Hello,

We sell farm equipment by catalogue to plantations and spraying contractors. We want to add our own large spraying drone: battery-powered, and folding for the road. Please plan for 1,000 a year. It will list at about $16,000, so parts and assembly, with one battery, should stay under $8,000.

It must carry 80 L or 80 kg of spray liquid and put out at least 20 L/min. The operator must be able to change the droplet size in flight. One charge should give five minutes in the air from a full tank. Full thrust must be at least 1.4 times the loaded weight, for gusts. One person changes the battery between flights without tools, so keep it under 20 kg.

Our customers' landing pads allow 3.5 m over everything that turns. Folded, it has to sit in a trailer bay 1.5 m by 1.5 m and 1.0 m high. Folding must need no tools, and the drone must refuse to start if anything that carries lift is not locked. Ready to fly but with an empty tank, it may weigh 85 kg, because four people lift it.

It works on 35 °C days, in its own pesticide mist, and is hosed down afterwards: IP65. Landings are rough. Assume twice the loaded weight, all of it on one side. The spraying equipment should come off the aircraft as one unit without tools, since we plan to offer other loads later.

We assemble, machine and weld in our own shop. Around us are composite firms, foundries of every kind, plastics and rubber moulders, sheet-metal and tube shops, extruders, forges, platers and electronics assemblers. Motors, batteries and sensors we buy from the usual trade suppliers.

Please send us a layout and your reasons for it.

Regards,
Product manager, field equipment

**Design reasoning**

**Lifting 152 kg inside 3.5 m**

I start from mass. With 80 kg of liquid and an empty aircraft of about 72 kg including the battery, take-off is 152 kg. The estimate could grow to 76 kg, so I keep that in view. Four rotors would each carry 38 kgf (373 N) in hover.

Six rotors would survive a failed motor, so I size them at the limit. With 100 mm between discs, six fit in 3.5 m at a radius of 0.55 m, which gives 5.7 m² of disc. Four rotors of 0.74 m radius give 6.9 m² in only 3.06 m. Six would need more power and two more motors, controllers and blade pairs, the dearest items after the battery. The cost aim decides it: four rotors. The price is that a lost rotor means a lost aircraft. So the flight controller must be set, before release, to keep it inside a mapped field cleared of people, with an unsprayed margin worked out from height and speed.

A 58-inch folding carbon propeller is a trade size. I estimate 38 kgf at 2,040 rpm and 22 N m, and 63 kgf at 2,580 rpm and 38 N m. The outrunner is rated at 30 N m with a 38 N m peak, so it drives the rotor directly and there is no gearbox to seal. Full thrust is 4 × 63 = 252 kgf, or 1.6 times even a 156 kg take-off.

Hovering while spraying takes about 24 kW. At 68.4 V that is 350 A. Using 80% of a 40 Ah pack gives 32 / 350 h = 5.5 minutes, even if the tank never got lighter. The pack weighs 17 kg.

**Folding arms that carry bending**

Motors 1,117 mm from the centre cannot travel like that. Arms that fold downward lose at once: the hinge is 675 mm above the ground and the motor 647 mm beyond it, so the motor's axis would end 28 mm up, inside its own 94 mm pod radius. The arms therefore swing level about upright pins. A 90° swing leaves a square of 1.9 m. At 120° the four arms lie round the frame like a pinwheel, in 1.34 m. The blades fold back along them.

Level folding also means that lift does not act in the hinge's free direction. The two halves butt face to face, and an over-centre lever draws them together with 6 kN, opposite the pin. At full thrust the joint carries 618 N × 0.647 m = 400 N m. With the face loaded at its middle, lever and pin together pull about 12 kN, 35 mm from the upper edge, which balances about 430 N m. The lower edge can start to part well before that. The margin is thin, and I want it tested. It must reach 1.5, or 600 N m, with the lower edge shut at full thrust. The present hinge misses that; the taller face or stronger draw has to be worked out, and adds weight. The lever stands 3.3° past its dead point, a pin locks it, and a proximity switch blocks arming if it is open.

The arms are carbon tubes, 55 mm outside and 50 mm inside. The worst full section is where the inner tube leaves the frame's corner: 618 N × 0.852 m = 527 N m on 5,180 mm³, or 102 MPa. No limit for the laminate is shown yet: the tube's maker has to give one that allows for the 5.2 mm peg holes, 15 mm inside the corner. The same section in aluminium would add 1.7 kg over the four arms. Short screws peg the bonded tubes, so the bore stays free for the leads.

The centre is a square of 70 × 30 × 3 mm box beams bonded and screwed to four cast corners. All four arms are identical, so each corner and hinge half runs at 4,000 a year. Milling them from solid would waste most of the block. Ordinary pressure die casting needs dearer tools, and its trapped gas blisters in heat treatment. Gravity die casting in A356 takes a T6 treatment, and I mill only the faces and bores that fit something. It asks for draft, 1.5° on most faces, and for about 1 mm of stock on machined ones.

**The wet half**

Everything wet belongs to the landing gear: tank, pumps, booms and spray controller. The airframe rests on four pins and is held by four hand knobs. One plug carries the payload's power and data.

The tank is rotomoulded HDPE with a 4 mm wall. Blow moulding would be quicker, but its tool is hard to pay off on 1,000 tanks. The sump falls to one outlet, and a raised crown carries both fillers and the breather so that no air is trapped. I estimate 85 L of room. Four load cells carry the tank on two crossbars.

Fixed nozzles would tie droplet size to pressure and flow. Spinning discs set it by speed, so I use four, two on each folding boom. The outer ones hang almost under the rear rotors' axes, where the wash carries the spray down. Each disc throws up to 6.5 L/min. At 15,000 rpm that takes 0.108 kg/s × 1,571 rad/s × (0.032 m)² = 0.17 N m, against 0.2 rated.

Each boom has its own flexible-impeller pump. At 5.9 mL a turn and 3,200 rpm it displaces 19 L/min. I count on 13 after slip and wear, 26 in all. The vanes rub in a stainless liner that is changed with the impeller.

The legs are two bent hoops of 30 × 2 mm aluminium tube. Twice the loaded weight on one hoop puts 1,490 N on each leg, 88 mm outside the crossbar joint: 132 N m on 1,155 mm³, or 114 MPa, against a yield of about 276.

**Keeping water out and leads whole**

The pack slides down two rails onto two rests and into a keyed socket, and a sprung bolt snaps over its ledge. The rails stand behind its middle, so it will not go in backwards. The socket rises through the bay's cover as a kerb, a skirt on the pack presses a foam seal round it, and its wells drain.

Power leads run from two copper bars through the middle of each hinge in a conduit, with a loose coil in the outer arm as slack. Each motor controller sits on its arm, in the rotor's wash. The two flight computers make 20 W; posts through the hood carry it to a finned sink outside.

Most sheet parts are laser-cut 5052, hoods and pods are moulded ASA, and the pieces we make that touch the liquid are polymer, stainless or fluoro-rubber. Blades, carbon tubes, motors, controllers, battery, sensors and valves are bought.

**Building and servicing it**

The tank, with its load cells, goes on the crossbars first, then hoops, tees and booms. The frame is bonded on a flat fixture; guides, socket and bars follow. Arms are built complete, then fitted, wired and closed up. The airframe is lowered onto the gear, then come the rotors, the battery and last its latch, which is set against the pack. The bay cover lifts off without cutting a seal, and with the hub's lid off every plug and fuse of the spray controller is in reach.

**Against the brief**

The model below doesn't have the stronger hinge yet, nor the switches for pins and knobs; both must be settled before its release.

- Payload of 80 L or 80 kg: met by estimate; the tank's volume is to be checked by filling.
- Spray rate of 20 L/min: 26 expected, to be tested.
- Droplet size in flight: met by disc speed; the sizes are to be measured.
- Five minutes: 5.5 calculated, to be flown.
- Thrust of 1.4 times the weight: 1.6 by estimate, but for 10 seconds at most. The current limit then leaves about 1.25, or 1.14 on a pack sagged to 60 V: less 2 kW for spraying, 500 A gives the rotors 28 kW against 22 in hover, and (28 / 22)^(2/3) × 152 / 156 = 1.14. All three are to be tested. Held beyond 10 seconds, 1.4 is missed: it takes about 40 kW, or 665 A at 60 V. Do your gusts last that long? If so, pack, socket and motors must be rated for it: each motor then gives about 32 N m, over its rated 30.
- Battery under 20 kg, changed by one person without tools: met, 17 kg.
- Width of 3.5 m: met on a square pad, 3.06 m each way; from corner to corner the discs span 3.71 m. On a round pad that is a miss: are any of your customers' pads round? If so, arms and blades must be shortened, and the five minutes worked out again.
- Folded bay: met, 1.34 m square and 0.84 m high.
- Folding without tools: met with the present draw; a stronger one makes the levers harder to work, so the hand force must be checked.
- No start unless all that carries lift is locked: missed in part. A switch watches each arm's lever, but not its pin, nor the four knobs that hold the payload. Each pin and each knob needs a switch that blocks arming, eight more to buy and seal; their places, leads and inputs have to be worked out.
- 85 kg empty: 72 to 76 kg estimated, to be weighed.
- IP65, and 35 °C days: seals are provided, and a heat path for the flight computers, both to be tested. How hot the pack, the motors and their controllers get in loaded hover has still to be worked out.
- Landing on one side: the leg tube holds at the crossbar joint by this sum; crossbars, upper legs and joints need a drop test.
- Spraying unit off without tools: met, four knobs and one plug, though the airframe must be lifted clear and then has no legs of its own. A stand to hold it steady isn't in the model yet, and must be designed.
- $8,000: not costed; all parts and the assembly hours must be priced before release. Four drives, shared castings and the rotomoulded tank serve it.

Some weak spots stay open. Full throttle draws 730 to 830 A, which the pack bears for only 10 seconds. Within that time the flight controller has to cut the draw to 500 A, the socket's lasting limit; that setting is still to be made. The pumps stop with about a litre left, to stay primed. Nothing on the aircraft holds the folded blades, so each one needs strap-on holders, which are still to be drawn. There is no stop button on the aircraft: the radio stops the motors, and the pack's switch isolates it.

design.py (build123d, millimetres) builds the pieces and their assembly, and ends with product, the parts list, where each made piece names the folder of its shop programs. Its other words: bodies: what moves as one, the first standing still; joins: how the copies of a body hold; joints: a tree, each at 0 in the pose drawn; stops: copies that meet at the end of a range; followers: pushed along until they touch; springs: their two ends; cables: drawn only; order: each copy with the way it comes from, and how far; show: about six seconds of the product at work; limbs: a latch, tab or flap that bends as part of its piece; carries: the load of its use; yearly: how many are made in a year; spec: the ratings, loads, sizes and flows of such a product; drives: what moves each axis; tools: tool points with their payload; balances: it walks, flies, swims or balances. Part 1 of 7:

FILE: design.py
"""Folding quadcopter with an 80 L spraying payload. The nose is +y; z is up from the ground."""

import math
from bisect import bisect
from collections import namedtuple
from functools import cache

from build123d import *


X, Y, Z = Vector(1, 0, 0), Vector(0, 1, 0), Vector(0, 0, 1)
BOTH = (1, -1)
UPWARD = (Align.CENTER, Align.CENTER, Align.MIN)

# A hole: its mouth, the way in, diameter, depth, and how it is cut:
# "through", "blind", "tap" (blind), "tap through", "ream" (through), "countersunk" (through), or "socket" (blind, flat floor, lead-in).
Bore = namedtuple("Bore", "at along d depth kind pitch", defaults=("through", None))
PITCH = {3: 0.5, 4: 0.7, 5: 0.8, 6: 1, 8: 1.25, 10: 1.5, 12: 1.75}
CLEAR = {3: 3.4, 4: 4.5, 5: 5.5, 6: 6.6, 8: 9}
LEAD_IN = 0.8


def sin(degrees):
    return math.sin(math.radians(degrees))


def cos(degrees):
    return math.cos(math.radians(degrees))


def tan(degrees):
    return math.tan(math.radians(degrees))


def polar(radius, degrees, z=0.0):
    return Vector(radius * cos(degrees), radius * sin(degrees), z)


def symmetric(half):
    """The corners of an outline, from those of its right half."""
    return [*half, *[(-p[0], *p[1:]) for p in reversed(half)]]


def grid(a, b):
    return [(i * a, j * b) for i in BOTH for j in BOTH]


# ---------------------------------------------------------------- sizes

# Layout
ARM_Z, ROTOR_R, HINGE_R = 675, 1117, 470
ARM_ANGLES = (45, 135, 225, 315)
CORNERS = ("front right", "front left", "rear left", "rear right")
SIDES = ("right", "left")
ROTOR_ANGLES = (46, -1, -7, -12)
ROTOR_SENSES = (1, -1, 1, -1)  # counter-clockwise from above is 1

# Draft of the castings and of the mouldings, in degrees, and the stock on a cast face that is machined
CAST_DRAFT, MOULD_DRAFT, STOCK, EDGE_BREAK = 1.5, 0.6, 1, 0.4

# Centre frame: four box beams on the tongues of four root blocks
FRAME, BEAM_W, BEAM_H, BEAM_WALL, BEAM_END = 175, 30, 70, 3, 112
BEAM_MID = FRAME - BEAM_W / 2
TONGUE_TIP, TONGUE_PLAY, TONGUE_LEAD = 67, 0.4, 1.5  # the play takes the extrusion's tolerance, and epoxy fills it
TONGUE_W, TONGUE_H = BEAM_W - 2 * (BEAM_WALL + TONGUE_PLAY), BEAM_H - 2 * (BEAM_WALL + TONGUE_PLAY)
BEAM_SCREWS, BAY_SCREWS = (79, 100), (28, 49)  # along a beam, in its top and bottom
FACE_SCREWS = ((74, -11), (90, 11), (105, -11))  # along and up a beam's outer face
ROOT_FLOOR, ROOT_COLLAR, ROOT_BOLT, ROOT_MOUTH, ROOT_WAY = 205, 235, 250, 265, 36
CABLE_HOLE, CABLE_Z, RIVET_NUT_D = 24, 17, 7

# Arms: carbon tubes, bonded into their sockets and pegged by short screws that leave the bore free
TUBE_D, TUBE_WALL, SOCKET_D, SOCKET_R, SOCKET_FLAT, PEG_D = 55, 2.5, 55.15, 34, 33, 5.2
FORK_LEN, FORK_BLOCK, FORK_FLOOR, FORK_BOLT, FORK_FLAT = 72, 36, 18, 61, 22
HINGE_LEN, HINGE_FLOOR, HINGE_BOLT, HINGE_WAY = 130, 24, 121, 44
JACKET_W, JACKET_H, JACKET_R, JACKET_END, WAIST, WAIST_R = 33, 35, 12, 112, (44, 86), 32  # the hinge's boxy body, and its waist for the arm clip
CONDUIT_D, CONDUIT_GRIP, CONDUIT_END, LINER_BORE, LINER_ENDS = 22, (-17, -4), 140, 25, (1, 16)  # the leads' conduit through the hinge
PIN_Y, PIN_D, LUG_R, LUG_GAP, LUG_H, FOLD = 46, 12, 12, 21, 31, 120
BUSH_D, BUSH_LEN, BUSH_FLANGE_D, BUSH_FLANGE = 14, 15, 17, 2
EAR_Y, EAR_OUT, EAR_H, EAR_GAP, EAR_LEN, TAIL_GAP = -48, -58, 20, 10.5, 39, 15.5
LEVER_PIVOT, CATCH_X, SAFETY_X, SENSOR_X, SENSOR_GAP = -11, 9, 29, 20.5, 0.7
CATCH_D, ROLLER_D, ROLLER_LEN, SAFETY_D = 8, 16, 20, 5
LEVER_HEEL, LEVER_BACK, LEVER_BELLY, LEVER_HEAD, LEVER_OPEN, NOTCH_R = 17.7, 9, 19, 54, 60, 5
LEVER_TAIL, TAIL_W, TAIL_T, TAIL_WEB, TAIL_RIDGES = [(52, -14), (80, -9, 60), (126, -9, 16), (140, -13)], 28, 3.5, 5, (107, 114, 121)
# Lever and roller turn in PTFE-lined bushes, so that about 100 N at the tail open the latch under its full draw
LEVER_BUSH_D, LEVER_BUSH_LEN = 12, 15
OVER_CENTRE = 3.3  # the shut lever stands so many degrees past its dead point
ECCENTRIC_D, THROW, ECCENTRIC_HEX, ECCENTRIC_COLLAR = 10, 0.6, 13, 3  # set for 6 kN of draw, and locked by the lever's bolt
WAVE_GAP = 0.7
CLIP_AT, CLIP_T, CLIP_SEAT, CLIP_FOOT, CLIP_SCREWS, BRACKET_H = 60, 22, 27, (78, 110), (88, 101), 9
CLIP_JAW, CLIP_LIP, CLIP_ROOT, CLIP_WALL, CLIP_FLOOR = 2.4, 72, 126, 2.6, 3.5  # lip and root in degrees from the mouth; the lips hold about 1.5 N m
ESC_X, ESC_LEN, ESC_H, ESC_OUT, ESC_STRAPS, ESC_WAY = 935, 170, 66, 89, (-50, 55), 20
# A rubber saddle lines the tube's hole for the controller's leads; it is curved tighter than the tube, so that its thick sides are squeezed too
LEAD_HOLE, SADDLE_D, SADDLE_SEAT, SADDLE_R, SADDLE_SQUEEZE, SADDLE_END, SADDLE_GRIP = 25, 35, 2, 25, 0.4, -20, 0.2
SADDLE_LEADS = {"plus": (-3.5, -4.5, 8), "minus": (-3.5, 4.5, 8), "signal": (7, 0, 4), "latch": (5, -7.5, 2)}  # along the arm, up, and diameter
COIL_R, COIL_STEP, COIL_TURNS = 25, 18, 3  # the leads' slack in the outer tube; a step is a quarter turn
STRAP_T, STRAP_W, STRAP_GAP, STRAP_FOOT, STRAP_R = 1.5, 18, 0.8, 16, 1.5

# Motor, in heights above the arm's axis
MOUNT_HALF, MOUNT_W, DECK_UNDER, DECK_TOP, MOUNT_BOLT = 36, 48, 28, 36, 22
JAW_HALF, JAW_H, SLIT, JAW_SCREWS = 16, 8, 2, ((8, 41), (-8, 41))
MOTOR_SCREWS = grid(26, 41)
FLANGE_R, FLANGE_TOP, SHOULDER_R, STATOR_Z, HUB_R, HUB_TOP, KEY_R = 55, 45, 36, 52, 29, 88, 32.5
STATOR_R, STATOR_H, COIL_END, STATOR_TEETH = 62, 30, 4.5, 24
LOWER_BEARING, LOWER_Z = (20, 28.6, 47, 14), 44  # 6204: bore, inner ring, outside, width
UPPER_BEARING, UPPER_Z = (20, 27, 42, 12), 72  # 6004
SHAFT_D, SHAFT_BORE, SHAFT_END, SHAFT_HEAD_D, SHAFT_HEAD = 20, 12, 39, 26, 3
SHAFT_FLANGE_D, SHAFT_FLANGE, SHAFT_ROOT_R = 60, 4, 0.8  # the clamp's screws press it on the cap with 28 kN; the joint bears over 200 N m before it lifts
CIRCLIP_T, GROOVE_D, GROOVE_W = 1.2, 19, 1.3  # DIN 471, 20 mm
BEARING_GRIP, BEARING_PLAY, BEARING_FLOAT, CREEP_CORD = 0.015, 0.012, 0.5, 1.5  # the upper seat is N7, the lower H7
SHIM_T, PRELOAD_GAP = 0.5, 2  # a shim is picked to fill the stack under the circlip; a wave spring lifts the lower bearing's outer ring
BELL_R, BELL_FOOT, SPIGOT_R, CAP_UNDER, CAP_SEAT, CAP_TOP = 70, 48, 67, 89, 93, 98
WINDOWS, WINDOW_IN, WINDOW_OUT, SPOKE = 6, 31, 62, 11
CLAMP_SCREWS, CLAMP_HALF, CLAMP_W, CLAMP_T, PLATE_T = grid(15, 14), 28, 22, 6, 5
PIVOT_R, PIVOT_HOLE, BLADE_Z, ROOT_R, ROOT_T, WASHER_T, WASHER_D = 54, 8.4, 122, 18, 12, 1, 35
JAW_LOW, JAW_HIGH = BLADE_Z - ROOT_T / 2 - WASHER_T, BLADE_Z + ROOT_T / 2 + WASHER_T
POD_R, POD_FLOOR_R, POD_KNEE, POD_WALL, GUARD_TOP = 94, 42, (90, -15), 2.5, 44
POD_BOTTOM = -SOCKET_FLAT - POD_WALL
POD_SLOPE = math.degrees(math.atan2(POD_KNEE[1] - POD_BOTTOM, POD_KNEE[0] - POD_FLOOR_R))
LAMP_R, LAMP_D = 63, 22
POD_VENT_R, POD_VENT = 56, (22, 8)
LOUVRES, LOUVRE_H, LOUVRE_X = (11, 19), 4, ((-54, -2), (2, 54))
PHASE_D, PHASE_Y, PHASE_Z, SLEEVE_D, SLEEVE_FLANGE = 7.5, (-40, -48, -56), -5, 8, 1

# Blade stations from the pivot: span, leading edge, trailing edge, thickness, pitch, rise.
# A rotor lifts 38 kgf at 2,040 rpm and 22 N m, and 63 kgf at 2,580 rpm and 38 N m.
BLADE_STATIONS = [(10, 11.5, -11.5, 11, 0, -4), (30, 16, -16, 11, 0, -4), (50, 23, -25, 11, 9, -3), (75, 31, -41, 11, 18, -0.5), (105, 36, -52, 10.5, 21, 2),
                  (200, 35, -48, 9, 18, 7), (400, 28, -38, 6.6, 13, 19), (600, 19, -27, 4.2, 10, 32), (660, 12, -24, 3, 9, 36), (686, -5, -21, 2, 9, 38)]
AEROFOIL = [(0, 0), (0.04, 0.45), (0.15, 0.85), (0.33, 1), (0.6, 0.78), (0.85, 0.33), (1, 0)]  # share of the chord, share of the thickness
BLADE_LAND, BLADE_CAMBER, BLADE_SECTIONS, BLADE_FOLD = 0.9, 0.9, 46, 114
BLADE_BUSH_D, BLADE_BUSH_LEN = 12, 11

# Hoods, drawn with y up and z outward from the beam
HOOD_PLATE_T, HOOD_WALL, HOOD_DRAFT, HOOD_R = 4, 2.5, 2, 4
FOAM_T, GASKET_T, PAD_D = 2, 1.4, 8  # pads under the screws set the squeeze of the closed-cell gasket
HOOD_SECTION = symmetric([(65, -50), (116, -31), (116, 17), (68, 52)])
HOOD_FLANGE = symmetric([(104, -56, 7), (122, -35, 10), (122, 20, 10), (105, 52, 7), (70, 58, 10)])
HOOD_SCREWS = [(100, 44), (-100, 44), (98, -49), (-98, -49)]
TAIL_LEN, NOSE_LEN = 62, 226
# A hood's length, and the corners of its end from the side (y) and from above (x), each with how far it stands back
TAIL_SHAPE = (TAIL_LEN, ((60, 16), (42, 0), (-24, 0), (-60, 38)), ((126, 46), (84, 10), (52, 0)))
NOSE_SHAPE = (NOSE_LEN, ((60, 16), (42, 0), (-36, 0), (-60, 77)), ((126, 32), (90, 0)))
TAIL_SCREWS = grid(45, 40)
SHELF_T, SHELF_Y, SHELF_LEN, SHELF_W, SHELF_NOSE_W = 3, -24, 192, 82, 62
CHEEK_T, CHEEK_POST, CHEEK_LEN, CHEEK_SCREWS = 10, 12, 170, (30, 95, 160)
HUB_BOARD, HUB_BOARD_Z, BOARD_T, STANDOFF_LEN = (168, 54), 54, 1.6, 10
BOARD_INSET = 4
COMPUTER, COMPUTER_AT, COMPUTER_SCREWS = (66, 90, 28), (42, 134), grid(24, 36)
# A post under each computer leads its heat through the hood's floor to a finned sink in the rotors' wash
POST_D, POST_LEN, POST_HOLE = 28, 26, 34
SINK_LEN, SINK_BASE, SINK_FINS, SINK_PITCH, SINK_FIN, SINK_H = 90, 4, 11, 12, 2, 20
RADAR_X, CAMERA_X, SENSOR_Y, RADAR_SCREWS, CAMERA_SCREWS, LENS_D, LENS_HOLE = -20, 41, 4, (-28, 28), (-9, 9), 20, 25

# Battery and power bay
PACK_W, PACK_REAR, PACK_FRONT, PACK_FOOT, PACK_SHOULDER, PACK_TOP = 122, -126, 10, 470, 728, 762
SHEET_T, SHEET_R = 2.5, 2.5
GUIDE_Y, GUIDE_HALF, REST_D, REST_Y = -(BEAM_SCREWS[1] + BAY_SCREWS[0]) / 2, 50, 12, 40
RAIL_Y, RAIL_W, RAIL_T, RAIL_ENDS, RAIL_SCREWS = -104.5, 12, 6, (480, 732), (500, 600, 698)
RAIL_PLAY, FLARE, FLARE_H, HANDLE_Y = 0.5, 8, 16, -57  # the handle stands over the pack's centre of mass
BAY_REAR, BAY_WING, BAY_SIDE, BAY_FRONT = PACK_FRONT + 0.5, 58, 151, 151
BAY_FLOOR, BAY_ROOF = ARM_Z - BEAM_H / 2, ARM_Z + BEAM_H / 2
BAY_FOAM, BAY_GAP, BAY_SEAL, BAY_POST = 1.5, 1, (148, 154), (56, 20)  # washers set the squeeze of the cover's gasket
COVER_UNDER, COVER_TOP = BAY_ROOF + BAY_GAP, BAY_ROOF + BAY_GAP + SHEET_T
PLUG_Y, PLUG_W, PLUG_D, PLUG_TOP, PLUG_SCREWS = 42, 84, 36, 727, grid(32, 10)
# The socket stands up through the cover as a kerb; a skirt on the pack's nose comes down round it, and presses a foam seal from 5 to 3.5
SKIRT_PLAY, SKIRT_WALL, SKIRT_GAP, SKIRT_SEAL = 1, 4, 3.5, 5
PACK_BLADES, BARRIER_T, BARRIER_H, WELL_DRAIN_D = (22, -22), 3, 8, 4  # a rib parts the poles, and each contact's well drains through the tray
BUS_T, BUS_TOPS, BUS_POSTS = 5, (662, 680), ((14, 71), (30, 71))
BUS_LUGS = (((68, 84), (68, 124)), ((24, 96), (24, 112)))  # plus and minus: the lugs of the rear and the front arm, on the right side
LUG_T, LUG_LEN, LUG_BARREL = 2, 32, 10
ANTENNA_AT, ANTENNA_H, FUSE_AT, FUSE_SCREWS = (104, 78), 125, (68, 40), (-9, 9)
LEDGE_Y, LEDGE_H, BOLT_HALF, BOLT_H, BOLT_LEN, BOLT_TRAVEL, BOLT_GRIP = 74, 11.5, 12, 25.5, 28, 10, (10, 20)  # heights over the bay cover
BOLT_SPRING_D, BOLT_SPRING_WIRE, BOLT_SPRING_LEN, BOLT_SPRING_SEAT, HOUSING_WALL, HOUSING_SCREW = 8, 0.8, 32, 14, 4, (24, 20)
PAYLOAD_PLUG, PAYLOAD_PLUG_D, PAYLOAD_PLUG_THREAD, PAYLOAD_PLUG_LEN, CLINCH_D, DRAIN_AT, DRAIN_VALVE_D = (100, 45), 20, 14, 36, 6.4, (-90, 35), 10
ARM_LEADS = {"plus": (8, -4.5, 8), "minus": (8, 4.5, 8), "signal": (-7, 0, 4)}  # across and up from an arm's axis, and diameter
DUCT_X, DUCT_LEADS = 135, {"plus": (668, 8), "minus": (683, 8), "signal": (695, 4), "tail": (703, 4)}  # height and diameter of the leads to the rear

# Landing gear
TRACK, HOOP_D, HOOP_WALL, HOOP_LEAN, LEG_RAKE = 357, 30, 2, 19, 13
BEND_R, ARCH_ANGLE, ARCH_RISE = 60, 30, 60
BAR_Y, BAR_Z, BAR_D, BAR_WALL, BAR_END, BAR_BOLT, TOP_Z = 260, 272, 24, 3, 245, 230, 592
TEE_R, TEE_BELOW, TEE_ABOVE, TEE_BOLT, TEE_MOUTH, TEE_BAR_R, TEE_PLAY, SLIDE_PLAY = 19, 50, 30, 40, 215, 16, 0.2, 0.3
ELBOW_R, ELBOW_BEND, ELBOW_HALF, ELBOW_FLOOR, ELBOW_BOLT, ELBOW_MOUTH, ELBOW_EYE, ELBOW_CORE = 18, 25, 19, 20, 44, 56, 14, 22
LATCH_T, EAR_PLAY, KNOB_SHANK, KNOB_PLAIN, KNOB_LEN = 5, 0.3, 10, 13, 25
SEAT_PIN, SEAT_PIN_LEN, SEAT_PIN_OFF = 6, 24, 12.5  # the airframe rests on these pins while its knobs go in

# Booms and atomizers
BOOM_PIVOT, BOOM_SWEEP, BOOM_FOLD, BOOM_WALL = (56, -36), 45, 135, 1.5
CRADLE_W, CRADLE_JAW, CRADLE_LIP, CRADLE_ROOT, CRADLE_TIP = 20, 2.8, (6, 10.8), -23, 11  # the lips snap over the folded boom
CRADLE_BASE, CRADLE_KEY, CRADLE_RIB = 4, 9, 4.5
KNUCKLE_HALF, KNUCKLE_FLOOR, KNUCKLE_BOLT, KNUCKLE_LEN, CLEVIS_T, CLEVIS_WASHER, LOCK_WASHER = 15, 22, 52, 68, 5, 2, 1.5
CLEVIS_R, CLEVIS_BACK, CLEVIS_STOP, CLEVIS_REACH = 17, 6, 27, 36
HEADS, HEAD_TILT, HEAD_ENDS, HEAD_RING, HEAD_CHEEK, HEAD_WALL = (326, 640), 12, (-34, 21), 15, 11, 2.5
SPIN_D, SPIN_TOP, SPIN_SCREW, HEAD_SKIRT, SPIN_FACE = 44, -56, -62, -68, -120
COLLAR_R, COLLAR_KNEE, COLLAR_RIM_R, COLLAR_END, COLLAR_BORE, PORT_Z = 24, -134, 36, -144, 18, -127
COLLAR_SCREWS, COLLAR_PCD, COLLAR_SEAT, COLLAR_FLAT, COLLAR_WALL = (0, 120, 240), 33, -135, 25, 2.2
DISC_R, DISC_Z, DISC_T, VANES, SPINDLE_D, SPINDLE_FLAT = 33, -149, 2.5, 16, 6, 2.3
VALVE_X, VALVE_INLET, HEAD_LEAD, HEAD_LEAD_HOLE = -39, -88, -36, 16  # the motor's plug passes the hole

# Tank: convex bodies, each given by its outlines from behind (x, z), from the side (y, z) and from above (x, y)
TANK_WALL, TANK_R, SUMP_R, TANK_BLEND, TANK_SEAT, TANK_FLOOR, TANK_MID = 4, 14, 26, 8, 315, 148, 50
TANK_BODY = (symmetric([(207, TANK_SEAT), (207, 396), (187, 448)]),
             [(-292, TANK_SEAT), (292, TANK_SEAT), (310, 448), (-274, 448), (-292, 398)],
             symmetric([(168, -292), (207, -250), (207, 320)]))
TANK_TOP, HUMP_TOP, VENT_D = 556, 540, 14
TANK_HUMP = (symmetric([(178, 345), (174, 425), (150, HUMP_TOP)]), [(90, 345), (425, 345), (460, 385), (440, HUMP_TOP), (90, HUMP_TOP)], None)
# The crown joins both wings to the hump; it is the tank's highest room, and carries the necks and the breather
TANK_CROWN = (symmetric([(352, 400), (346, TANK_TOP)]), [(16, 400), (162, 400), (162, TANK_TOP), (16, TANK_TOP)], None)
TANK_SUMP = (symmetric([(40, TANK_FLOOR), (163, 262), (166, 370)]),
             [(14, TANK_FLOOR), (140, TANK_FLOOR), (226, 286), (226, 370), (-228, 370), (-225, 268), (-150, 208)], None)
TANK_NOTCH = (symmetric([(135, 270), (72, 345)]), [(-330, 270), (-252, 270), (-252, 317), (-330, 352)], None)  # between the rear load cells
TANK_WING = ([(140, 332), (300, 330), (424, 362), (443, 420), (432, 446), (262, 478), (140, 470)],
             [(-178, 310), (190, 310), (182, 490), (-168, 490)],
             [(130, -180), (260, -180), (420, -142), (450, -105), (450, 135), (420, 172), (260, 192), (130, 192)])
NECK_X, NECK_Y, NECK_SEAT = 280, 90, 86
NECK_D, NECK_H, NECK_THREAD, NECK_HOLE, NECK_PITCH = 100, 26, 18, 76, 3
SPOUT_D, SPOUT_END, SPOUT_THREAD, SPOUT_HOLE, SPOUT_PITCH, DRAIN_D = 52, 129, 10, 22, 2, 30
OUTLET_R, OUTLET_FOOT, OUTLET_BORE, OUTLET_PORT, OUTLET_FLAT, OUTLET_RIM_R, OUTLET_RIM = 14.5, 96, 21, 108, 18.5, 24.5, 4
UNION_R, UNION_HOLE, UNION_LIP, GRIP_WALL, GRIP_RIBS = 31.5, 43.6, 4, 4.1, 12  # the union nut, and the ribbed wall that it shares with the caps
STRAINER_D, STRAINER_LEN, STRAINER_RIM_D, STRAINER_WALL = 20, 60, 28, 1.5
LEVEL_Y, LEVEL_BOSS_D, LEVEL_BOSS_H, LEVEL_SEAT, LEVEL_HEAD = -15, 26, 8, 16, (15, 18)
LEVEL_REACH = 42  # its tip stops the pumps while the outlet is still covered, so that they stay primed
SEAL_T, SQUEEZED = 2, 0.8  # flat rubber seals, and the share of their thickness that is left when they are tight
CELL_X, CELL_SCREW, CELL_TOP = 138, 22, (29, 17)
FOOT_T, INSERT_D, INSERT_FLANGE_D, INSERT_SEAT, FOOT_RIBS = 10, 7, 11, 2, (-7, 7)

# Pumps, drawn along z from the motor's flange
PUMP_AT, PUMP_HALF, PUMP_LEN, PUMP_SCREWS = (203, 140, 265), 31, 38, grid(22, 22)
PUMP_R, PUMP_RIM_R, PUMP_RIM, PUMP_EAR_D, PUMP_WALL, PORT_BOSS = 24.5, 29, 4, 11, 3.2, 20
CHAMBER_D, CHAMBER_FLOOR, CAM_LIFT, PUMP_PORT, PORT_D, COVER_T = 36, 14, 2.5, 26, 14, 3
CAM_R, IMPELLER_D, IMPELLER_HUB, VANE_T = 28, 38, 18, 3.8  # the free vanes stand 1 beyond the bore, which is their allowance for wear
CUP_D, CUP_FLAT, CUP_FLOOR, CUP_PORT, CUP_PLAY = 41, 18.5, 2, 10, 0.1  # the stainless liner
PUMP_SHAFT, PUMP_FLAT, SEAL_D, SEAL_SEAT, RING_D, RING_CORD = 10, 4, 22, 9, 46, 2
SEAL_LEN, WEEP_W, WEEP_DEPTH = 6, 4, 2
PUMP_MOTOR_D, PUMP_MOTOR_LEN, BRACKET_T, BRACKET_W = 46, 90, 4, 22

# Payload hub under the rear crossbar, drawn from its top face
BOX, BOX_R, BOX_WALL, BOX_SHELL, BOX_ROOF, BOX_FLANGE, BOX_STRAPS, LID_T, LID_GASKET = (154, 76, 46), 17.5, 9, 4, 8, 6, 44, 2.5, 1
BOX_ROOM, BOX_ROOM_R = (67.5, 28.5), 8  # half its length and width under the roof
LID_SCREWS, LID_LIP, REBATE_W = grid(23, 35) + grid(70, 31), 1, 3  # the lid seats on metal, and so squeezes the foam in the rebate evenly
GLAND_Z, GLAND_D, MOTOR_PLUG_Z, MOTOR_PLUG_PITCH, SENSOR_PLUG_Z, SENSOR_PLUG_X, LEVEL_PLUG_X = -32, 16, -35, 18, -21, 54, -26
MOTOR_PLUG, SENSOR_PLUG = (12, 15, 26), (10, 12, 20)  # thread, diameter and length of a panel socket with its plug
PAYLOAD_BOARD, POD_SENSOR_X, POD_SENSOR_SCREWS, POD_SENSOR_WAY, BOARD_LEDGE = (128, 52), 37, (-12, 12), 8, 6
POD_SENSOR, POD_SENSOR_R = (66, 56, 17), (22, 12)  # its size, and its radii from below and from behind

# ---------------------------------------------------------------- worked-out places

LEG_TOP_V = (TOP_Z - HOOP_D / 2) / cos(HOOP_LEAN)  # u runs along y, v up the leaning hoop
LEG_NODE_V = (BAR_Z - HOOP_D / 2) / cos(HOOP_LEAN)
NODE_X = TRACK - LEG_NODE_V * sin(HOOP_LEAN)
TOP_X, TOP_Y = TRACK - LEG_TOP_V * sin(HOOP_LEAN), BAR_Y - (LEG_TOP_V - LEG_NODE_V) * tan(LEG_RAKE)
HOOP_NORMAL = Vector(cos(HOOP_LEAN), 0, sin(HOOP_LEAN))
HOOP_PLANE = Plane((TRACK, 0, HOOP_D / 2), x_dir=Y, z_dir=HOOP_NORMAL)


def leg_way(end):
    """Up a right-hand leg; end is 1 at the front and -1 at the rear."""
    return Vector(-sin(HOOP_LEAN) * cos(LEG_RAKE), -end * sin(LEG_RAKE), cos(HOOP_LEAN) * cos(LEG_RAKE))


def leg_across(end):
    """Square to a right-hand leg in the hoop's plane, toward its end of the aircraft."""
    return HOOP_NORMAL.cross(leg_way(end)) * -end


def leg_normal(end):
    """Square to a right-hand leg and its crossbar, toward its end of the aircraft."""
    return X.cross(leg_way(end)).normalized() * -end


def elbow_plane(side, end):
    """The plane of a leg and its top bar: x outward along the bar, y up."""
    up = Vector(0, leg_way(end).Y, leg_way(end).Z).normalized()
    return Plane((side * TOP_X, end * TOP_Y, TOP_Z), x_dir=X * side, z_dir=(X * side).cross(up))


ELBOW_ANGLE = math.degrees(math.acos(-leg_way(1).X))
ELBOW_LEG = polar(1, -ELBOW_ANGLE)
ELBOW_FACE = FRAME - EAR_PLAY - TOP_X
PAYLOAD_EYE = elbow_plane(1, 1).from_local_coords((ELBOW_FACE, ELBOW_EYE, 0))
PAYLOAD_SEAT = elbow_plane(1, 1).from_local_coords((ELBOW_FACE, ELBOW_EYE, SEAT_PIN_OFF))
CLIP_PLANE = Plane(Vector(0, PIN_Y) + polar(CLIP_AT, FOLD) + polar(PIN_Y, FOLD - 90), x_dir=polar(1, FOLD - 90), z_dir=polar(1, FOLD))
HEAD_FRAME = Location((0, 0, 0), (0, -HEAD_TILT, 0))
LAMP_AT = Vector(LAMP_R, 0, POD_BOTTOM + (LAMP_R - POD_FLOOR_R) * tan(POD_SLOPE))
LAMP_WAY = Vector(sin(POD_SLOPE), 0, -cos(POD_SLOPE))


def strap_span(d):
    """From the middle of a strap for a tube of diameter d to its screws."""
    return d / 2 + STRAP_T + 8.5


def board_screws(size):
    return grid(size[0] / 2 - BOARD_INSET, size[1] / 2 - BOARD_INSET)


# ---------------------------------------------------------------- sketches and features


def rounded_path(points, closed):
    """Lines and arcs through corners (x, y) or (x, y, radius)."""
    runs = []
    for k, point in enumerate(points):
        here = Vector(*point[:2])
        if len(point) < 3:
            runs.append([here])
            continue
        back, on = ((Vector(*points[i % len(points)][:2]) - here).normalized() for i in (k - 1, k + 1))
        half = back.get_angle(on) / 2
        reach = point[2] / tan(half)
        runs.append([here + back * reach, here + (back + on).normalized() * point[2] * (1 / sin(half) - 1), here + on * reach])
    edges = []
    for run, following in zip(runs, runs[1:] + (runs[:1] if closed else [None])):
        if len(run) == 3:
            edges.append(Edge.make_three_point_arc(*run))
        if following and (following[0] - run[-1]).length > 1e-6:
            edges.append(Edge.make_line(run[-1], following[0]))
    return Wire(edges)


def outline(points):
    """A face in XY, looking up, through corners (x, y) or (x, y, radius)."""
    face = Face(rounded_path(points, True))
    return face if face.normal_at().Z > 0 else -face


def plate(points, low, high, plane=Plane.XY, mode=Mode.ADD):
    """Extrudes an outline between two heights over a plane."""
    extrude(plane.offset(low) * outline(points), high - low, dir=plane.z_dir, mode=mode)


def block(x, y, z, radius=0, mode=Mode.ADD, plane=Plane.XY):
    """A block between the limits x, y and z, with its upright edges rounded."""
    corners = [(x[0], y[0]), (x[1], y[0]), (x[1], y[1]), (x[0], y[1])]
    plate([(*c, radius) if radius else c for c in corners], *z, plane, mode)


def rod(at, along, d, length, mode=Mode.ADD):
    with Locations(Plane(at, z_dir=along)):
        Cylinder(d / 2, length, align=UPWARD, mode=mode)


def tapered(at, along, d, length, draft=CAST_DRAFT, mode=Mode.ADD):
    """A boss or a core, which narrows from the diameter d."""
    with Locations(Plane(at, z_dir=along)):
        Cone(d / 2, d / 2 - length * tan(draft), length, align=UPWARD, mode=mode)


def drafted(points, start, end, draft=CAST_DRAFT, plane=Plane.XY, mode=Mode.ADD):
    """Extrudes an outline from one height over a plane to another, narrowing as it goes."""
    face = plane.offset(start) * outline(points)
    extrude(face if end > start else -face, abs(end - start), taper=draft, mode=mode)


def parted(points, reach, draft=CAST_DRAFT, plane=Plane.XY, mode=Mode.ADD):
    """Extrudes an outline both ways from the parting plane, with draft."""
    extrude(plane * outline(points), reach, both=True, taper=draft, mode=mode)


def rounded(x, y, radius):
    """The corners of a rectangle between the limits x and y."""
    return [(x[0], y[0], radius), (x[1], y[0], radius), (x[1], y[1], radius), (x[0], y[1], radius)]


def mirrored(half):
    """The corners of an outline, from those of its upper half."""
    return [*half, *[(p[0], -p[1], *p[2:]) for p in reversed(half)]]


def wedge(root, tip, half, draft=CAST_DRAFT):
    """The corners of a rib that is twice half thick at its tip, and thicker by its draft at its root."""
    return mirrored([(root, half + abs(tip - root) * tan(draft)), (tip, half)])


def crossed(plan, section, plane=Plane.YZ):
    """The solid that has one outline in XY and another in a second plane."""
    with BuildPart() as solid:
        plate(plan, -200, 200)
        plate(section, -200, 200, plane, Mode.INTERSECT)
    return solid.part


def hexagon(at, along, across, length, mode=Mode.ADD):
    plate([tuple(polar(across / 2 / cos(30), 60 * k))[:2] for k in range(6)], 0, length, Plane(at, z_dir=along), mode)


def turned(profile, mode=Mode.ADD):
    """Revolves corners (radius, z) about the z axis."""
    revolve(Plane.XZ * outline(profile), Axis.Z, mode=mode)


def turned_along(profile, at, along, mode=Mode.ADD):
    """Revolves corners (radius, length) about another axis."""
    frame = Plane(at, z_dir=along)
    revolve(frame * (Plane.XZ * outline(profile)), Axis(at, along), mode=mode)


def socket_core(hole, reach=0):
    """The tapered core that leaves stock in a socket; it stands out of the mouth by reach."""
    with BuildPart() as core:
        tapered(Vector(hole.at) - Vector(hole.along) * reach, hole.along, hole.d - STOCK + 2 * reach * tan(MOULD_DRAFT), hole.depth - STOCK + reach, MOULD_DRAFT)
    return core.part


def core_depth(hole):
    """How deep the tapping drill goes under a blind thread."""
    return hole.depth + 2.5 * (hole.pitch or PITCH[hole.d])


def drill(holes):
    for hole in holes:
        rod(hole.at, hole.along, hole.d, hole.depth, Mode.SUBTRACT)
        if hole.kind == "tap":
            rod(hole.at, hole.along, hole.d - (hole.pitch or PITCH[hole.d]), core_depth(hole), Mode.SUBTRACT)
        if hole.kind in ("socket", "countersunk"):
            with Locations(Plane(hole.at, z_dir=hole.along)):
                Cone(hole.d / 2 + LEAD_IN, hole.d / 2, LEAD_IN, align=UPWARD, mode=Mode.SUBTRACT)


def folded(path, thickness):
    """The section of a bent sheet whose middle runs through the corners of path."""
    sides = []
    for side in BOTH:
        shifted = []
        for k, point in enumerate(path):
            here = Vector(*point[:2])
            ways = [(Vector(*b[:2]) - Vector(*a[:2])).normalized() for a, b in zip(path[max(k - 1, 0):k + 1], path[max(k - 1, 0) + 1:k + 2])]
            normal = Z.cross(ways[0] + ways[-1]).normalized()
            at = here + normal * (side * thickness / 2 / normal.dot(Z.cross(ways[0])))
            turn = math.copysign(1, ways[0].cross(ways[-1]).Z)
            shifted.append((at.X, at.Y, point[2] - side * turn * thickness / 2) if len(point) > 2 else (at.X, at.Y))
        sides.append(shifted)
    return sides[0] + sides[1][::-1]


def inset(points, by):
    """A convex outline drawn in by the same distance all round."""
    return Face(outline(points).outer_wire().offset_2d(-by, kind=Kind.INTERSECTION)) if by else outline(points)


def socket_section():
    """Outside of a socket for the arm tube, with flats for its screws."""
    with BuildSketch() as section:
        Circle(SOCKET_R)
        Rectangle(3 * SOCKET_R, 2 * SOCKET_FLAT, mode=Mode.INTERSECT)
    return section.sketch


def peg_threads(x):
    """The threads in a socket's two flats."""
    return [Bore((x, 0, up * SOCKET_FLAT), Z * -up, 5, SOCKET_FLAT - TUBE_D / 2 + 1, "tap through") for up in BOTH]


def flat_shaft(d, flat, low, high, mode=Mode.ADD):
    """A round section with one driving flat."""
    with BuildSketch() as section:
        Circle(d / 2)
        with Locations((flat + d / 2, 0)):
            Rectangle(d, d, mode=Mode.SUBTRACT)
    extrude(Plane.XY.offset(low) * section.sketch, high - low, dir=Z, mode=mode)


# ---------------------------------------------------------------- centre frame


def on_arm(u, v):
    """A point of the frame's front right corner, seen along that corner's arm."""
    return (u + v) * cos(45), (v - u) * cos(45)


def root_point(side, along, across, z):
    x, y = on_arm(along, across)
    return Vector(x, side * y, z)


ROOT_HOLES = [Bore((ROOT_MOUTH, 0, 0), -X, SOCKET_D, ROOT_MOUTH - ROOT_FLOOR, "socket"),
              *peg_threads(ROOT_BOLT),
              *[Bore(root_point(s, u, BEAM_MID, up * TONGUE_H / 2), Z * -up, 5, 12.5, "tap") for s in BOTH for up in BOTH for u in BEAM_SCREWS],
              *[Bore(root_point(s, u, BEAM_MID + TONGUE_W / 2, z), polar(-1, s * 45), 5, TONGUE_W, "tap through") for s in BOTH for u, z in FACE_SCREWS]]


def tongue_plane(side):
    """Stands across a tongue at its tip; z runs along the tongue toward the corner, and y is up."""
    return Plane(root_point(side, TONGUE_TIP, BEAM_MID, 0), x_dir=polar(1, 90 - side * 45), z_dir=polar(1, -side * 45))


@cache
def root_casting():
    half, grow = BEAM_H / 2, BEAM_H / 2 * tan(CAST_DRAFT)
    inner, outer = (BEAM_MID + s * (TONGUE_W / 2 + STOCK / 2 + grow) for s in (-1, 1))
    left = [(ROOT_COLLAR + grow, half + grow, 2), (*on_arm(outer - (half + grow) / cos(45), outer), 10), (*on_arm(TONGUE_TIP - grow, outer), 4),
            (*on_arm(TONGUE_TIP - grow, inner), 4)]
    with BuildPart() as root:
        parted([*left, (*on_arm(inner, inner), 22), *mirrored(left)[len(left):]], half)
        for s, up in grid(1, 1):
            block((-BEAM_W, BEAM_W), sorted((up * (TONGUE_H / 2 + STOCK), up * BEAM_H)), (-5, BEAM_END - STOCK - TONGUE_TIP), mode=Mode.SUBTRACT, plane=tongue_plane(s))
        extrude(Plane.YZ.offset(ROOT_COLLAR) * socket_section(), ROOT_MOUTH - ROOT_COLLAR)
        add(socket_core(ROOT_HOLES[0]), mode=Mode.SUBTRACT)
    return root.part


@cache
def make_root_block():
    """Its tongues are milled to fit the beams."""
    length, r = BEAM_END - TONGUE_TIP, 10
    with BuildPart() as root:
        add(root_casting())
        for s, up in grid(1, 1):
            tip = tongue_plane(s)
            along, above = Plane(tip.origin, x_dir=tip.z_dir, z_dir=tip.z_dir.cross(Z)), Plane(tip.origin, x_dir=tip.z_dir, z_dir=Z)
            plate([(-TONGUE_LEAD, up * (TONGUE_H / 2 - 2 * TONGUE_LEAD)), (TONGUE_LEAD, up * TONGUE_H / 2), (length, up * TONGUE_H / 2), (length, up * BEAM_H),
                   (-TONGUE_LEAD, up * BEAM_H)], -BEAM_W / 2, BEAM_W / 2, along, Mode.SUBTRACT)
            plate([(-5, up * TONGUE_W / 2), (length + r, up * TONGUE_W / 2, r), (length + r, up * (TONGUE_W / 2 + r + 1)), (-5, up * (TONGUE_W / 2 + r + 1))],
                  -BEAM_H, BEAM_H, above, Mode.SUBTRACT)
        rod((ROOT_FLOOR, 0, 0), -X, ROOT_WAY, 30, Mode.SUBTRACT)
        drill(ROOT_HOLES)
    return root.part


# A beam lies along x with its outer face toward +y.
BEAM_HOLES = [*[Bore((s * u, 0, BEAM_H / 2), -Z, CLEAR[5], BEAM_H) for s in BOTH for u in BEAM_SCREWS],
              *[Bore((s * u, BEAM_W / 2, z), -Y, CLEAR[5], BEAM_WALL) for s in BOTH for u, z in FACE_SCREWS]]
SIDE_BEAM_HOLES = BEAM_HOLES + [Bore((s * u, 0, up * BEAM_H / 2), Z * -up, RIVET_NUT_D, BEAM_WALL, "countersunk") for s in BOTH for up in BOTH
                                for u in BAY_SCREWS]
CROSS_BEAM_HOLES = BEAM_HOLES + [Bore((0, BEAM_W / 2, CABLE_Z), -Y, CABLE_HOLE, BEAM_W)]


def beam(holes):
    with BuildPart() as box:
        with BuildSketch(Plane.YZ):
            RectangleRounded(BEAM_W, BEAM_H, BEAM_WALL)
            Rectangle(BEAM_W - 2 * BEAM_WALL, BEAM_H - 2 * BEAM_WALL, mode=Mode.SUBTRACT)
        extrude(amount=BEAM_END, both=True)
        drill(holes)
    return box.part


@cache
def make_side_beam():
    return beam(SIDE_BEAM_HOLES)


@cache
def make_cross_beam():
    return beam(CROSS_BEAM_HOLES)


@cache
def make_payload_latch():
    """Hangs the landing gear under a side beam; x runs along the beam. Its notch finds the elbow's pin, and then the eye is in line."""
    eye, (u, v), r = (PAYLOAD_EYE.Y, PAYLOAD_EYE.Z - ARM_Z), (PAYLOAD_SEAT.Y, PAYLOAD_SEAT.Z - ARM_Z), SEAT_PIN / 2 + 0.15
    foot = eye[1] - 9.5
    with BuildPart() as latch:
        plate([(63, -16, 8), (100, foot, 20), (u - r - 4, foot, 1.5), (u - r, v - 1.5, 3), (u - r, v + SEAT_PIN / 2, r), (u + r, v + SEAT_PIN / 2, r),
               (u + r, v - 1.5, 3), (u + r + 4, foot, 1.5), (eye[0] + 11, foot, 10), (eye[0] + 11, eye[1] + 11, 10), (115, -38, 6), (115, 0, 12),
               (98, 21, 8), (82, 21, 8), (63, -2, 8)], 0, LATCH_T)
        drill([Bore((*at, 0), Z, CLEAR[5], LATCH_T) for at in FACE_SCREWS] + [Bore((*eye, 0), Z, KNOB_SHANK + 0.6, LATCH_T)])
    return latch.part


# ---------------------------------------------------------------- arms

STUB_LEN = HINGE_R - FORK_FLOOR - ROOT_FLOOR
ARM_START = HINGE_R + HINGE_FLOOR
ARM_LEN = ROTOR_R + MOUNT_HALF - ARM_START


def cross_holes(places, d, screw, way=Z):
    """Bolt holes across a tube that lies along x."""
    return [Bore(X * x + way * (d / 2), -way, CLEAR[screw], d) for x in places]


STUB_HOLES = [Bore((r - ROOT_FLOOR, 0, TUBE_D / 2), -Z, PEG_D, TUBE_D) for r in (ROOT_BOLT, HINGE_R - FORK_BOLT)]
ARM_HOLES = [Bore((HINGE_BOLT - HINGE_FLOOR, 0, TUBE_D / 2), -Z, PEG_D, TUBE_D), *cross_holes([ROTOR_R + s * MOUNT_BOLT - ARM_START for s in BOTH], TUBE_D, 5),
             Bore((ESC_X + ESC_WAY - ARM_START, -TUBE_D / 2, 0), Y, LEAD_HOLE, 8)]


def tube(d, wall, start, end, holes):
    with BuildPart() as length:
        with BuildSketch(Plane.YZ.offset(start)):
            Circle(d / 2)
            Circle(d / 2 - wall, mode=Mode.SUBTRACT)
        extrude(amount=end - start)
        drill(holes)
    return length.part


@cache
def make_stub_tube():
    return tube(TUBE_D, TUBE_WALL, 0, STUB_LEN, STUB_HOLES)


@cache
def make_arm_tube():
    return tube(TUBE_D, TUBE_WALL, 0, ARM_LEN, ARM_HOLES)


def hinge_holes(way, length, floor, peg):
    """The socket for a half's tube, the way of the leads, and the pegs. way: -1 inboard, 1 outboard."""
    return [Bore((way * length, 0, 0), X * -way, SOCKET_D, length - floor, "socket"), Bore((0, 0, 0), X * way, HINGE_WAY, floor, "socket"), *peg_threads(way * peg)]


KNUCKLE_Z = LUG_GAP - BUSH_FLANGE - 0.04  # the hinge nut closes this play, and so sets the friction that holds the folded arm
FORK_HOLES = [*hinge_holes(-1, FORK_LEN, FORK_FLOOR, FORK_BOLT), Bore((0, PIN_Y, LUG_H), -Z, PIN_D, 2 * LUG_H, "ream"),
              Bore((LEVER_PIVOT, EAR_Y + THROW, EAR_H), -Z, 6, 2 * EAR_H, "ream"),
              *[Bore(CLIP_PLANE.from_local_coords((-x, 0, -CLIP_SEAT)), -CLIP_PLANE.z_dir, 4, 10, "tap") for x in CLIP_SCREWS]]
TONGUE_HOLES = [*hinge_holes(1, HINGE_LEN, HINGE_FLOOR, HINGE_BOLT), Bore((0, PIN_Y, KNUCKLE_Z), -Z, BUSH_D, 2 * KNUCKLE_Z, "ream"),
                Bore((CATCH_X, EAR_Y, EAR_H), -Z, CATCH_D - 0.03, 2 * EAR_H, "ream"),
                Bore((SAFETY_X, EAR_Y, EAR_H), -Z, SAFETY_D + 0.2, 2 * EAR_H),
                Bore((SENSOR_X, -SOCKET_R, 0), Y, 5, SOCKET_R - HINGE_WAY / 2 + 1, "tap through", 0.5)]
BUTT_TOP, EAR_ROOT, RUN_OUT = PIN_Y - LUG_R - 0.4, -SOCKET_R - STOCK, 8  # where the milled faces end


def hinge_jacket(way, profile):
    """The boxy body of a half, turned down to its barrel along corners (radius, length). It has draft from the parting y = 0."""
    side = JACKET_H - JACKET_W * tan(CAST_DRAFT)
    with BuildPart() as jacket:
        turned_along([(0, -STOCK), (2 * JACKET_H, -STOCK), *profile, (0, profile[-1][1])], Vector(), X * way)
        plate(mirrored([(-JACKET_W, side, JACKET_R), (0, JACKET_H), (JACKET_W, side, JACKET_R)]), -HINGE_LEN, HINGE_LEN, Plane.YZ, Mode.INTERSECT)
    return jacket.part


def hinge_lug(way, half):
    """The lug for the pin, as cast."""
    with BuildPart() as lug:
        plate([(-way * STOCK, 24), (way * (FORK_BLOCK - 4), 24), (way * 7, PIN_Y + LUG_R, LUG_R), (0, PIN_Y + LUG_R), (-way * STOCK, PIN_Y)], -50, 50)
        rod((0, PIN_Y, -50), Z, 2 * LUG_R, 100)
        plate(wedge(20, PIN_Y + LUG_R, half + STOCK / 2), -50, 50, Plane.YZ, Mode.INTERSECT)
    return lug.part


def hinge_ears(way, length):
    """The cheeks between which the lever lies, as cast."""
    with BuildPart() as ears:
        add(crossed([(-way * STOCK, -20), (-way * STOCK, EAR_OUT), (way * (length - 12), EAR_OUT, 14), (way * length, -20)], wedge(-20, EAR_OUT, EAR_H + STOCK / 2)))
        plate(wedge(EAR_OUT, EAR_ROOT, EAR_GAP - STOCK - 0.2), -HINGE_LEN, HINGE_LEN, Plane.YZ, Mode.SUBTRACT)
    return ears.part


def mill_hinge(way, holes, flat):
    """What is milled on both halves: the butting face, the ears, the flats for the pegs, and the bores."""
    mouth = holes[0].at[0]
    block(sorted((0, -way * LUG_R)), (EAR_OUT, BUTT_TOP), (-50, 50), mode=Mode.SUBTRACT)
    block(sorted((0, way * (EAR_LEN + 10))), (EAR_OUT, -SOCKET_R), (-EAR_GAP, EAR_GAP), mode=Mode.SUBTRACT)
    for up in BOTH:
        plate([(0, up * EAR_H), (way * (EAR_LEN + RUN_OUT), up * EAR_H, RUN_OUT), (way * (EAR_LEN + RUN_OUT), up * 40), (0, up * 40)], -EAR_ROOT, -EAR_OUT, Plane.XZ,
              Mode.SUBTRACT)
        block(sorted((mouth, mouth - way * flat)), (-20, 20), sorted((up * SOCKET_FLAT, up * 40)), mode=Mode.SUBTRACT)
    drill(holes)


def hinge_cores(holes):
    socket, way = holes[:2]
    return [socket_core(socket, STOCK), socket_core(way._replace(depth=way.depth + 2 * STOCK), STOCK)]


@cache
def fork_casting():
    near, far = (CLIP_PLANE.from_local_coords((-x, 0, -CLIP_SEAT)) for x in CLIP_FOOT)
    with BuildPart() as fork:
        add(hinge_jacket(-1, [(2 * JACKET_H, FORK_BLOCK - 16), (SOCKET_R - 1.5, FORK_BLOCK), (SOCKET_R, FORK_BLOCK + 8), (SOCKET_R, FORK_LEN - 1), (SOCKET_R - 1, FORK_LEN)]))
        add([hinge_lug(-1, LUG_H), hinge_ears(-1, FORK_BLOCK)])
        plate(wedge(PIN_Y + LUG_R, JACKET_W, LUG_GAP - STOCK - 0.2), -FORK_BLOCK, LUG_R, Plane.YZ, Mode.SUBTRACT)
        add(crossed([(-FORK_LEN, 20), (-FORK_LEN, far.Y - (FORK_LEN + far.X) * tan(FOLD - 90)),
                     (near.X + 2 * cos(FOLD - 90), near.Y + 2 * sin(FOLD - 90), 3), (-FORK_BLOCK + 2, 20)], wedge(20, near.Y, BRACKET_H)))
        add(hinge_cores(FORK_HOLES), mode=Mode.SUBTRACT)
    return fork.part


@cache
def make_hinge_fork():
    """The fixed half of an arm hinge, with the bracket of the arm clip; its butting face is x = 0."""
    with BuildPart() as fork:
        add(fork_casting())
        for z in ((-LUG_GAP, LUG_GAP), (LUG_H, 40), (-40, -LUG_H)):
            block((4 - FORK_BLOCK, LUG_R), (JACKET_W, PIN_Y + LUG_R), z, mode=Mode.SUBTRACT)
        mill_hinge(-1, FORK_HOLES, FORK_FLAT)
    return fork.part


@cache
def tongue_casting():
    (start, end), r = WAIST, 2 * JACKET_H
    with BuildPart() as tongue:
        add(hinge_jacket(1, [(r, start - 15), (WAIST_R, start), (WAIST_R, end), (r, (end + JACKET_END) / 2), (SOCKET_R, JACKET_END), (SOCKET_R, HINGE_LEN - 1),
                             (SOCKET_R - 1, HINGE_LEN)]))
        add([hinge_lug(1, KNUCKLE_Z), hinge_ears(1, JACKET_END)])
        drafted(rounded((EAR_LEN, HINGE_LEN), (-TAIL_GAP, TAIL_GAP), 4), -EAR_OUT, JACKET_W, plane=Plane.XZ, mode=Mode.SUBTRACT)
        add(hinge_cores(TONGUE_HOLES), mode=Mode.SUBTRACT)
    return tongue.part

@cache
def make_hinge_tongue():
    """The swinging half of an arm hinge; the shut lever lies between its cheeks."""
    with BuildPart() as tongue:
        add(tongue_casting())
        for z in ((KNUCKLE_Z, 40), (-40, -KNUCKLE_Z)):
            block((-LUG_R, FORK_BLOCK), (JACKET_W, PIN_Y + LUG_R), z, mode=Mode.SUBTRACT)
        mill_hinge(1, TONGUE_HOLES, HINGE_LEN - JACKET_END)
    return tongue.part


# Turned pieces are given by their outside and their bore, each (radius, z) from the lower end up.
PIN_THREAD = (-LUG_H - 15, -LUG_H - 1.5)
HINGE_PIN = [(4, PIN_THREAD[0]), (5, PIN_THREAD[0] + 1), (5, PIN_THREAD[1]), (3.9, PIN_THREAD[1]), (3.9, -LUG_H + 1), (5.5, -LUG_H + 1),
             (PIN_D / 2 - 0.02, -LUG_H + 2),
             (PIN_D / 2 - 0.02, LUG_H - 2), (5.6, LUG_H - 2), (5.6, LUG_H), (10, LUG_H), (10, LUG_H + 4), (9, LUG_H + 5)]
PIN_CENTRE = [(1.45, PIN_THREAD[0]), (0, PIN_THREAD[0] + 2.5), (0, LUG_H + 5)]
PIN_FLATS = 17


def lathe_piece(outside, bore=None):
    turned([*outside, *reversed(bore or [(0, outside[0][1]), (0, outside[-1][1])])])


@cache
def make_hinge_pin():
    with BuildPart() as pin:
        lathe_piece(HINGE_PIN, PIN_CENTRE)
        for side in BOTH:
            block(sorted((side * PIN_FLATS / 2, side * 12)), (-12, 12), (LUG_H + 1, LUG_H + 5), mode=Mode.SUBTRACT)
    return pin.part


LEVER_LOW = ECCENTRIC_COLLAR + WAVE_GAP - EAR_GAP  # its wave washer presses the lever against the upper ear
LEVER_NOTCH = CATCH_X - LEVER_PIVOT
LEVER_HOLES = [Bore((x, 0, EAR_GAP), -Z, d, EAR_GAP - LEVER_LOW) for x, d in ((0, LEVER_BUSH_D), (SAFETY_X - LEVER_PIVOT, SAFETY_D + 1))]
LEVER_GRIND = 0.3


@cache
def lever_casting():
    """Turns about its origin. The notch's outer flank draws the roller in, and leans over it, so that the load holds the lever shut; the heel is its open stop."""
    catch, r, (root, bend, curl, tip) = LEVER_NOTCH, ROLLER_D / 2, LEVER_TAIL
    seated, flank = X * catch + polar(r, OVER_CENTRE), polar(1, 90 + OVER_CENTRE)
    lip, corner, near = seated + flank * 6, seated - flank * ((seated.Y + r) / flank.Y), catch - r - 0.5
    with BuildPart() as lever:
        plate(folded(LEVER_TAIL, TAIL_T), -TAIL_W / 2, TAIL_W / 2)
        plate(mirrored([(root[0] + 1, TAIL_W / 2 + 1, 6), (tip[0] - 1, TAIL_W / 2 + 1, 9)]), -30, 30, Plane.XZ, Mode.INTERSECT)
        for x in TAIL_RIDGES:
            rod((x, bend[1] - TAIL_T / 2 + 0.5, 2 - TAIL_W / 2), Z, 3, TAIL_W - 4)
        plate([root, bend[:2], curl[:2], (LEVER_HEAD - 2, 5)], -TAIL_WEB / 2, TAIL_WEB / 2)
        plate([(-4, LEVER_BACK, 8), (-LEVER_HEEL, 0, 3), (-4, -10, 8), (catch - 10, -LEVER_BELLY, 20), (catch + 16, -LEVER_BELLY, 20), (LEVER_HEAD + 2, root[1] - 1),
               (LEVER_HEAD, 5, 2), (catch + 26, LEVER_BACK, 8)], LEVER_LOW - LEVER_GRIND, EAR_GAP + LEVER_GRIND)
        plate([(near, 0), (near, -r, NOTCH_R), (corner.X, -r, NOTCH_R), (lip.X, lip.Y), (lip.X + 1.2, LEVER_BACK), (near - 4.5, LEVER_BACK)], -TAIL_W, TAIL_W,
              mode=Mode.SUBTRACT)
    return lever.part


@cache
def make_latch_lever():
    """Its head is ground on both sides, up to where the tail begins."""
    with BuildPart() as lever:
        add(lever_casting())
        for z in ((EAR_GAP, TAIL_W), (-TAIL_W, LEVER_LOW)):
            block((-2 * LEVER_HEEL, LEVER_TAIL[0][0]), (-2 * LEVER_BELLY, LEVER_BELLY), z, mode=Mode.SUBTRACT)
        drill(LEVER_HOLES)
    return lever.part


@cache
def make_way_liner():
    """A bell mouth in the hinge tongue, through which the conduit slides as the arm folds."""
    (start, end), r, throat, wall = LINER_ENDS, HINGE_WAY / 2 - 0.05, LINER_BORE / 2, 2.2
    with BuildPart() as liner:
        turned([(throat, start, 7), (r, start), (r - 0.15, end, 0.8), (r - wall, end), (r - wall - 0.2, start + wall, 1.5), (throat + wall + 0.2, start + 5, 2),
                (throat + wall, end), (throat + 0.2, end, 1.5)])
    return liner.part


SADDLE_BACK = -TUBE_D / 2 - SADDLE_SEAT


@cache
def make_lead_saddle():
    """Lies in a seat of the controller's back, whose straps press it on the tube. It shuts the hole, covers its cut edge and grips each lead."""
    with BuildPart() as saddle:
        rod((0, SADDLE_BACK, 0), Y, SADDLE_D, SADDLE_R)
        rod((-SADDLE_D, SADDLE_R + SADDLE_SQUEEZE - TUBE_D / 2, 0), X, 2 * SADDLE_R, 2 * SADDLE_D, Mode.SUBTRACT)
        rod((0, SADDLE_BACK, 0), Y, LEAD_HOLE + 2 * SADDLE_GRIP, SADDLE_END - SADDLE_BACK)
        drill([Bore((x, SADDLE_BACK, z), Y, d - SADDLE_GRIP, SADDLE_END - SADDLE_BACK) for x, z, d in SADDLE_LEADS.values()])
    return saddle.part


CLIP_HOLES = [Bore((-x, 0, -CLIP_SEAT), Z, CLEAR[4], CLIP_FLOOR) for x in CLIP_SCREWS]
CLIP_BORE = WAIST_R + 0.4  # the waist touches only the flat at the back of the bore
CLIP_MID, CLIP_OUT = CLIP_BORE + CLIP_JAW / 2, CLIP_BORE + CLIP_JAW


def clip_plan(lift=0):
    """The clip from above, (x, z): its stem is cranked from the fork's bracket to the waist. lift raises its closed side."""
    knee, half = -CLIP_OUT - 6, CLIP_T / 2
    return [(-CLIP_FOOT[1] - 1, lift - CLIP_SEAT), (-CLIP_FOOT[0], lift - CLIP_SEAT, 6), (knee, lift - half, 6), (WAIST_R, lift - half), (WAIST_R, half), (knee, half, 20),
            (-CLIP_FOOT[1] - 1, 10 - CLIP_SEAT)]


def clip_stem(wall=0):
    """The stem from the front, or with wall its pocket."""
    root = polar(CLIP_OUT, CLIP_ROOT)
    return mirrored([(wall - CLIP_FOOT[1], BRACKET_H - wall, 6 - wall), (root.X, root.Y - wall)])
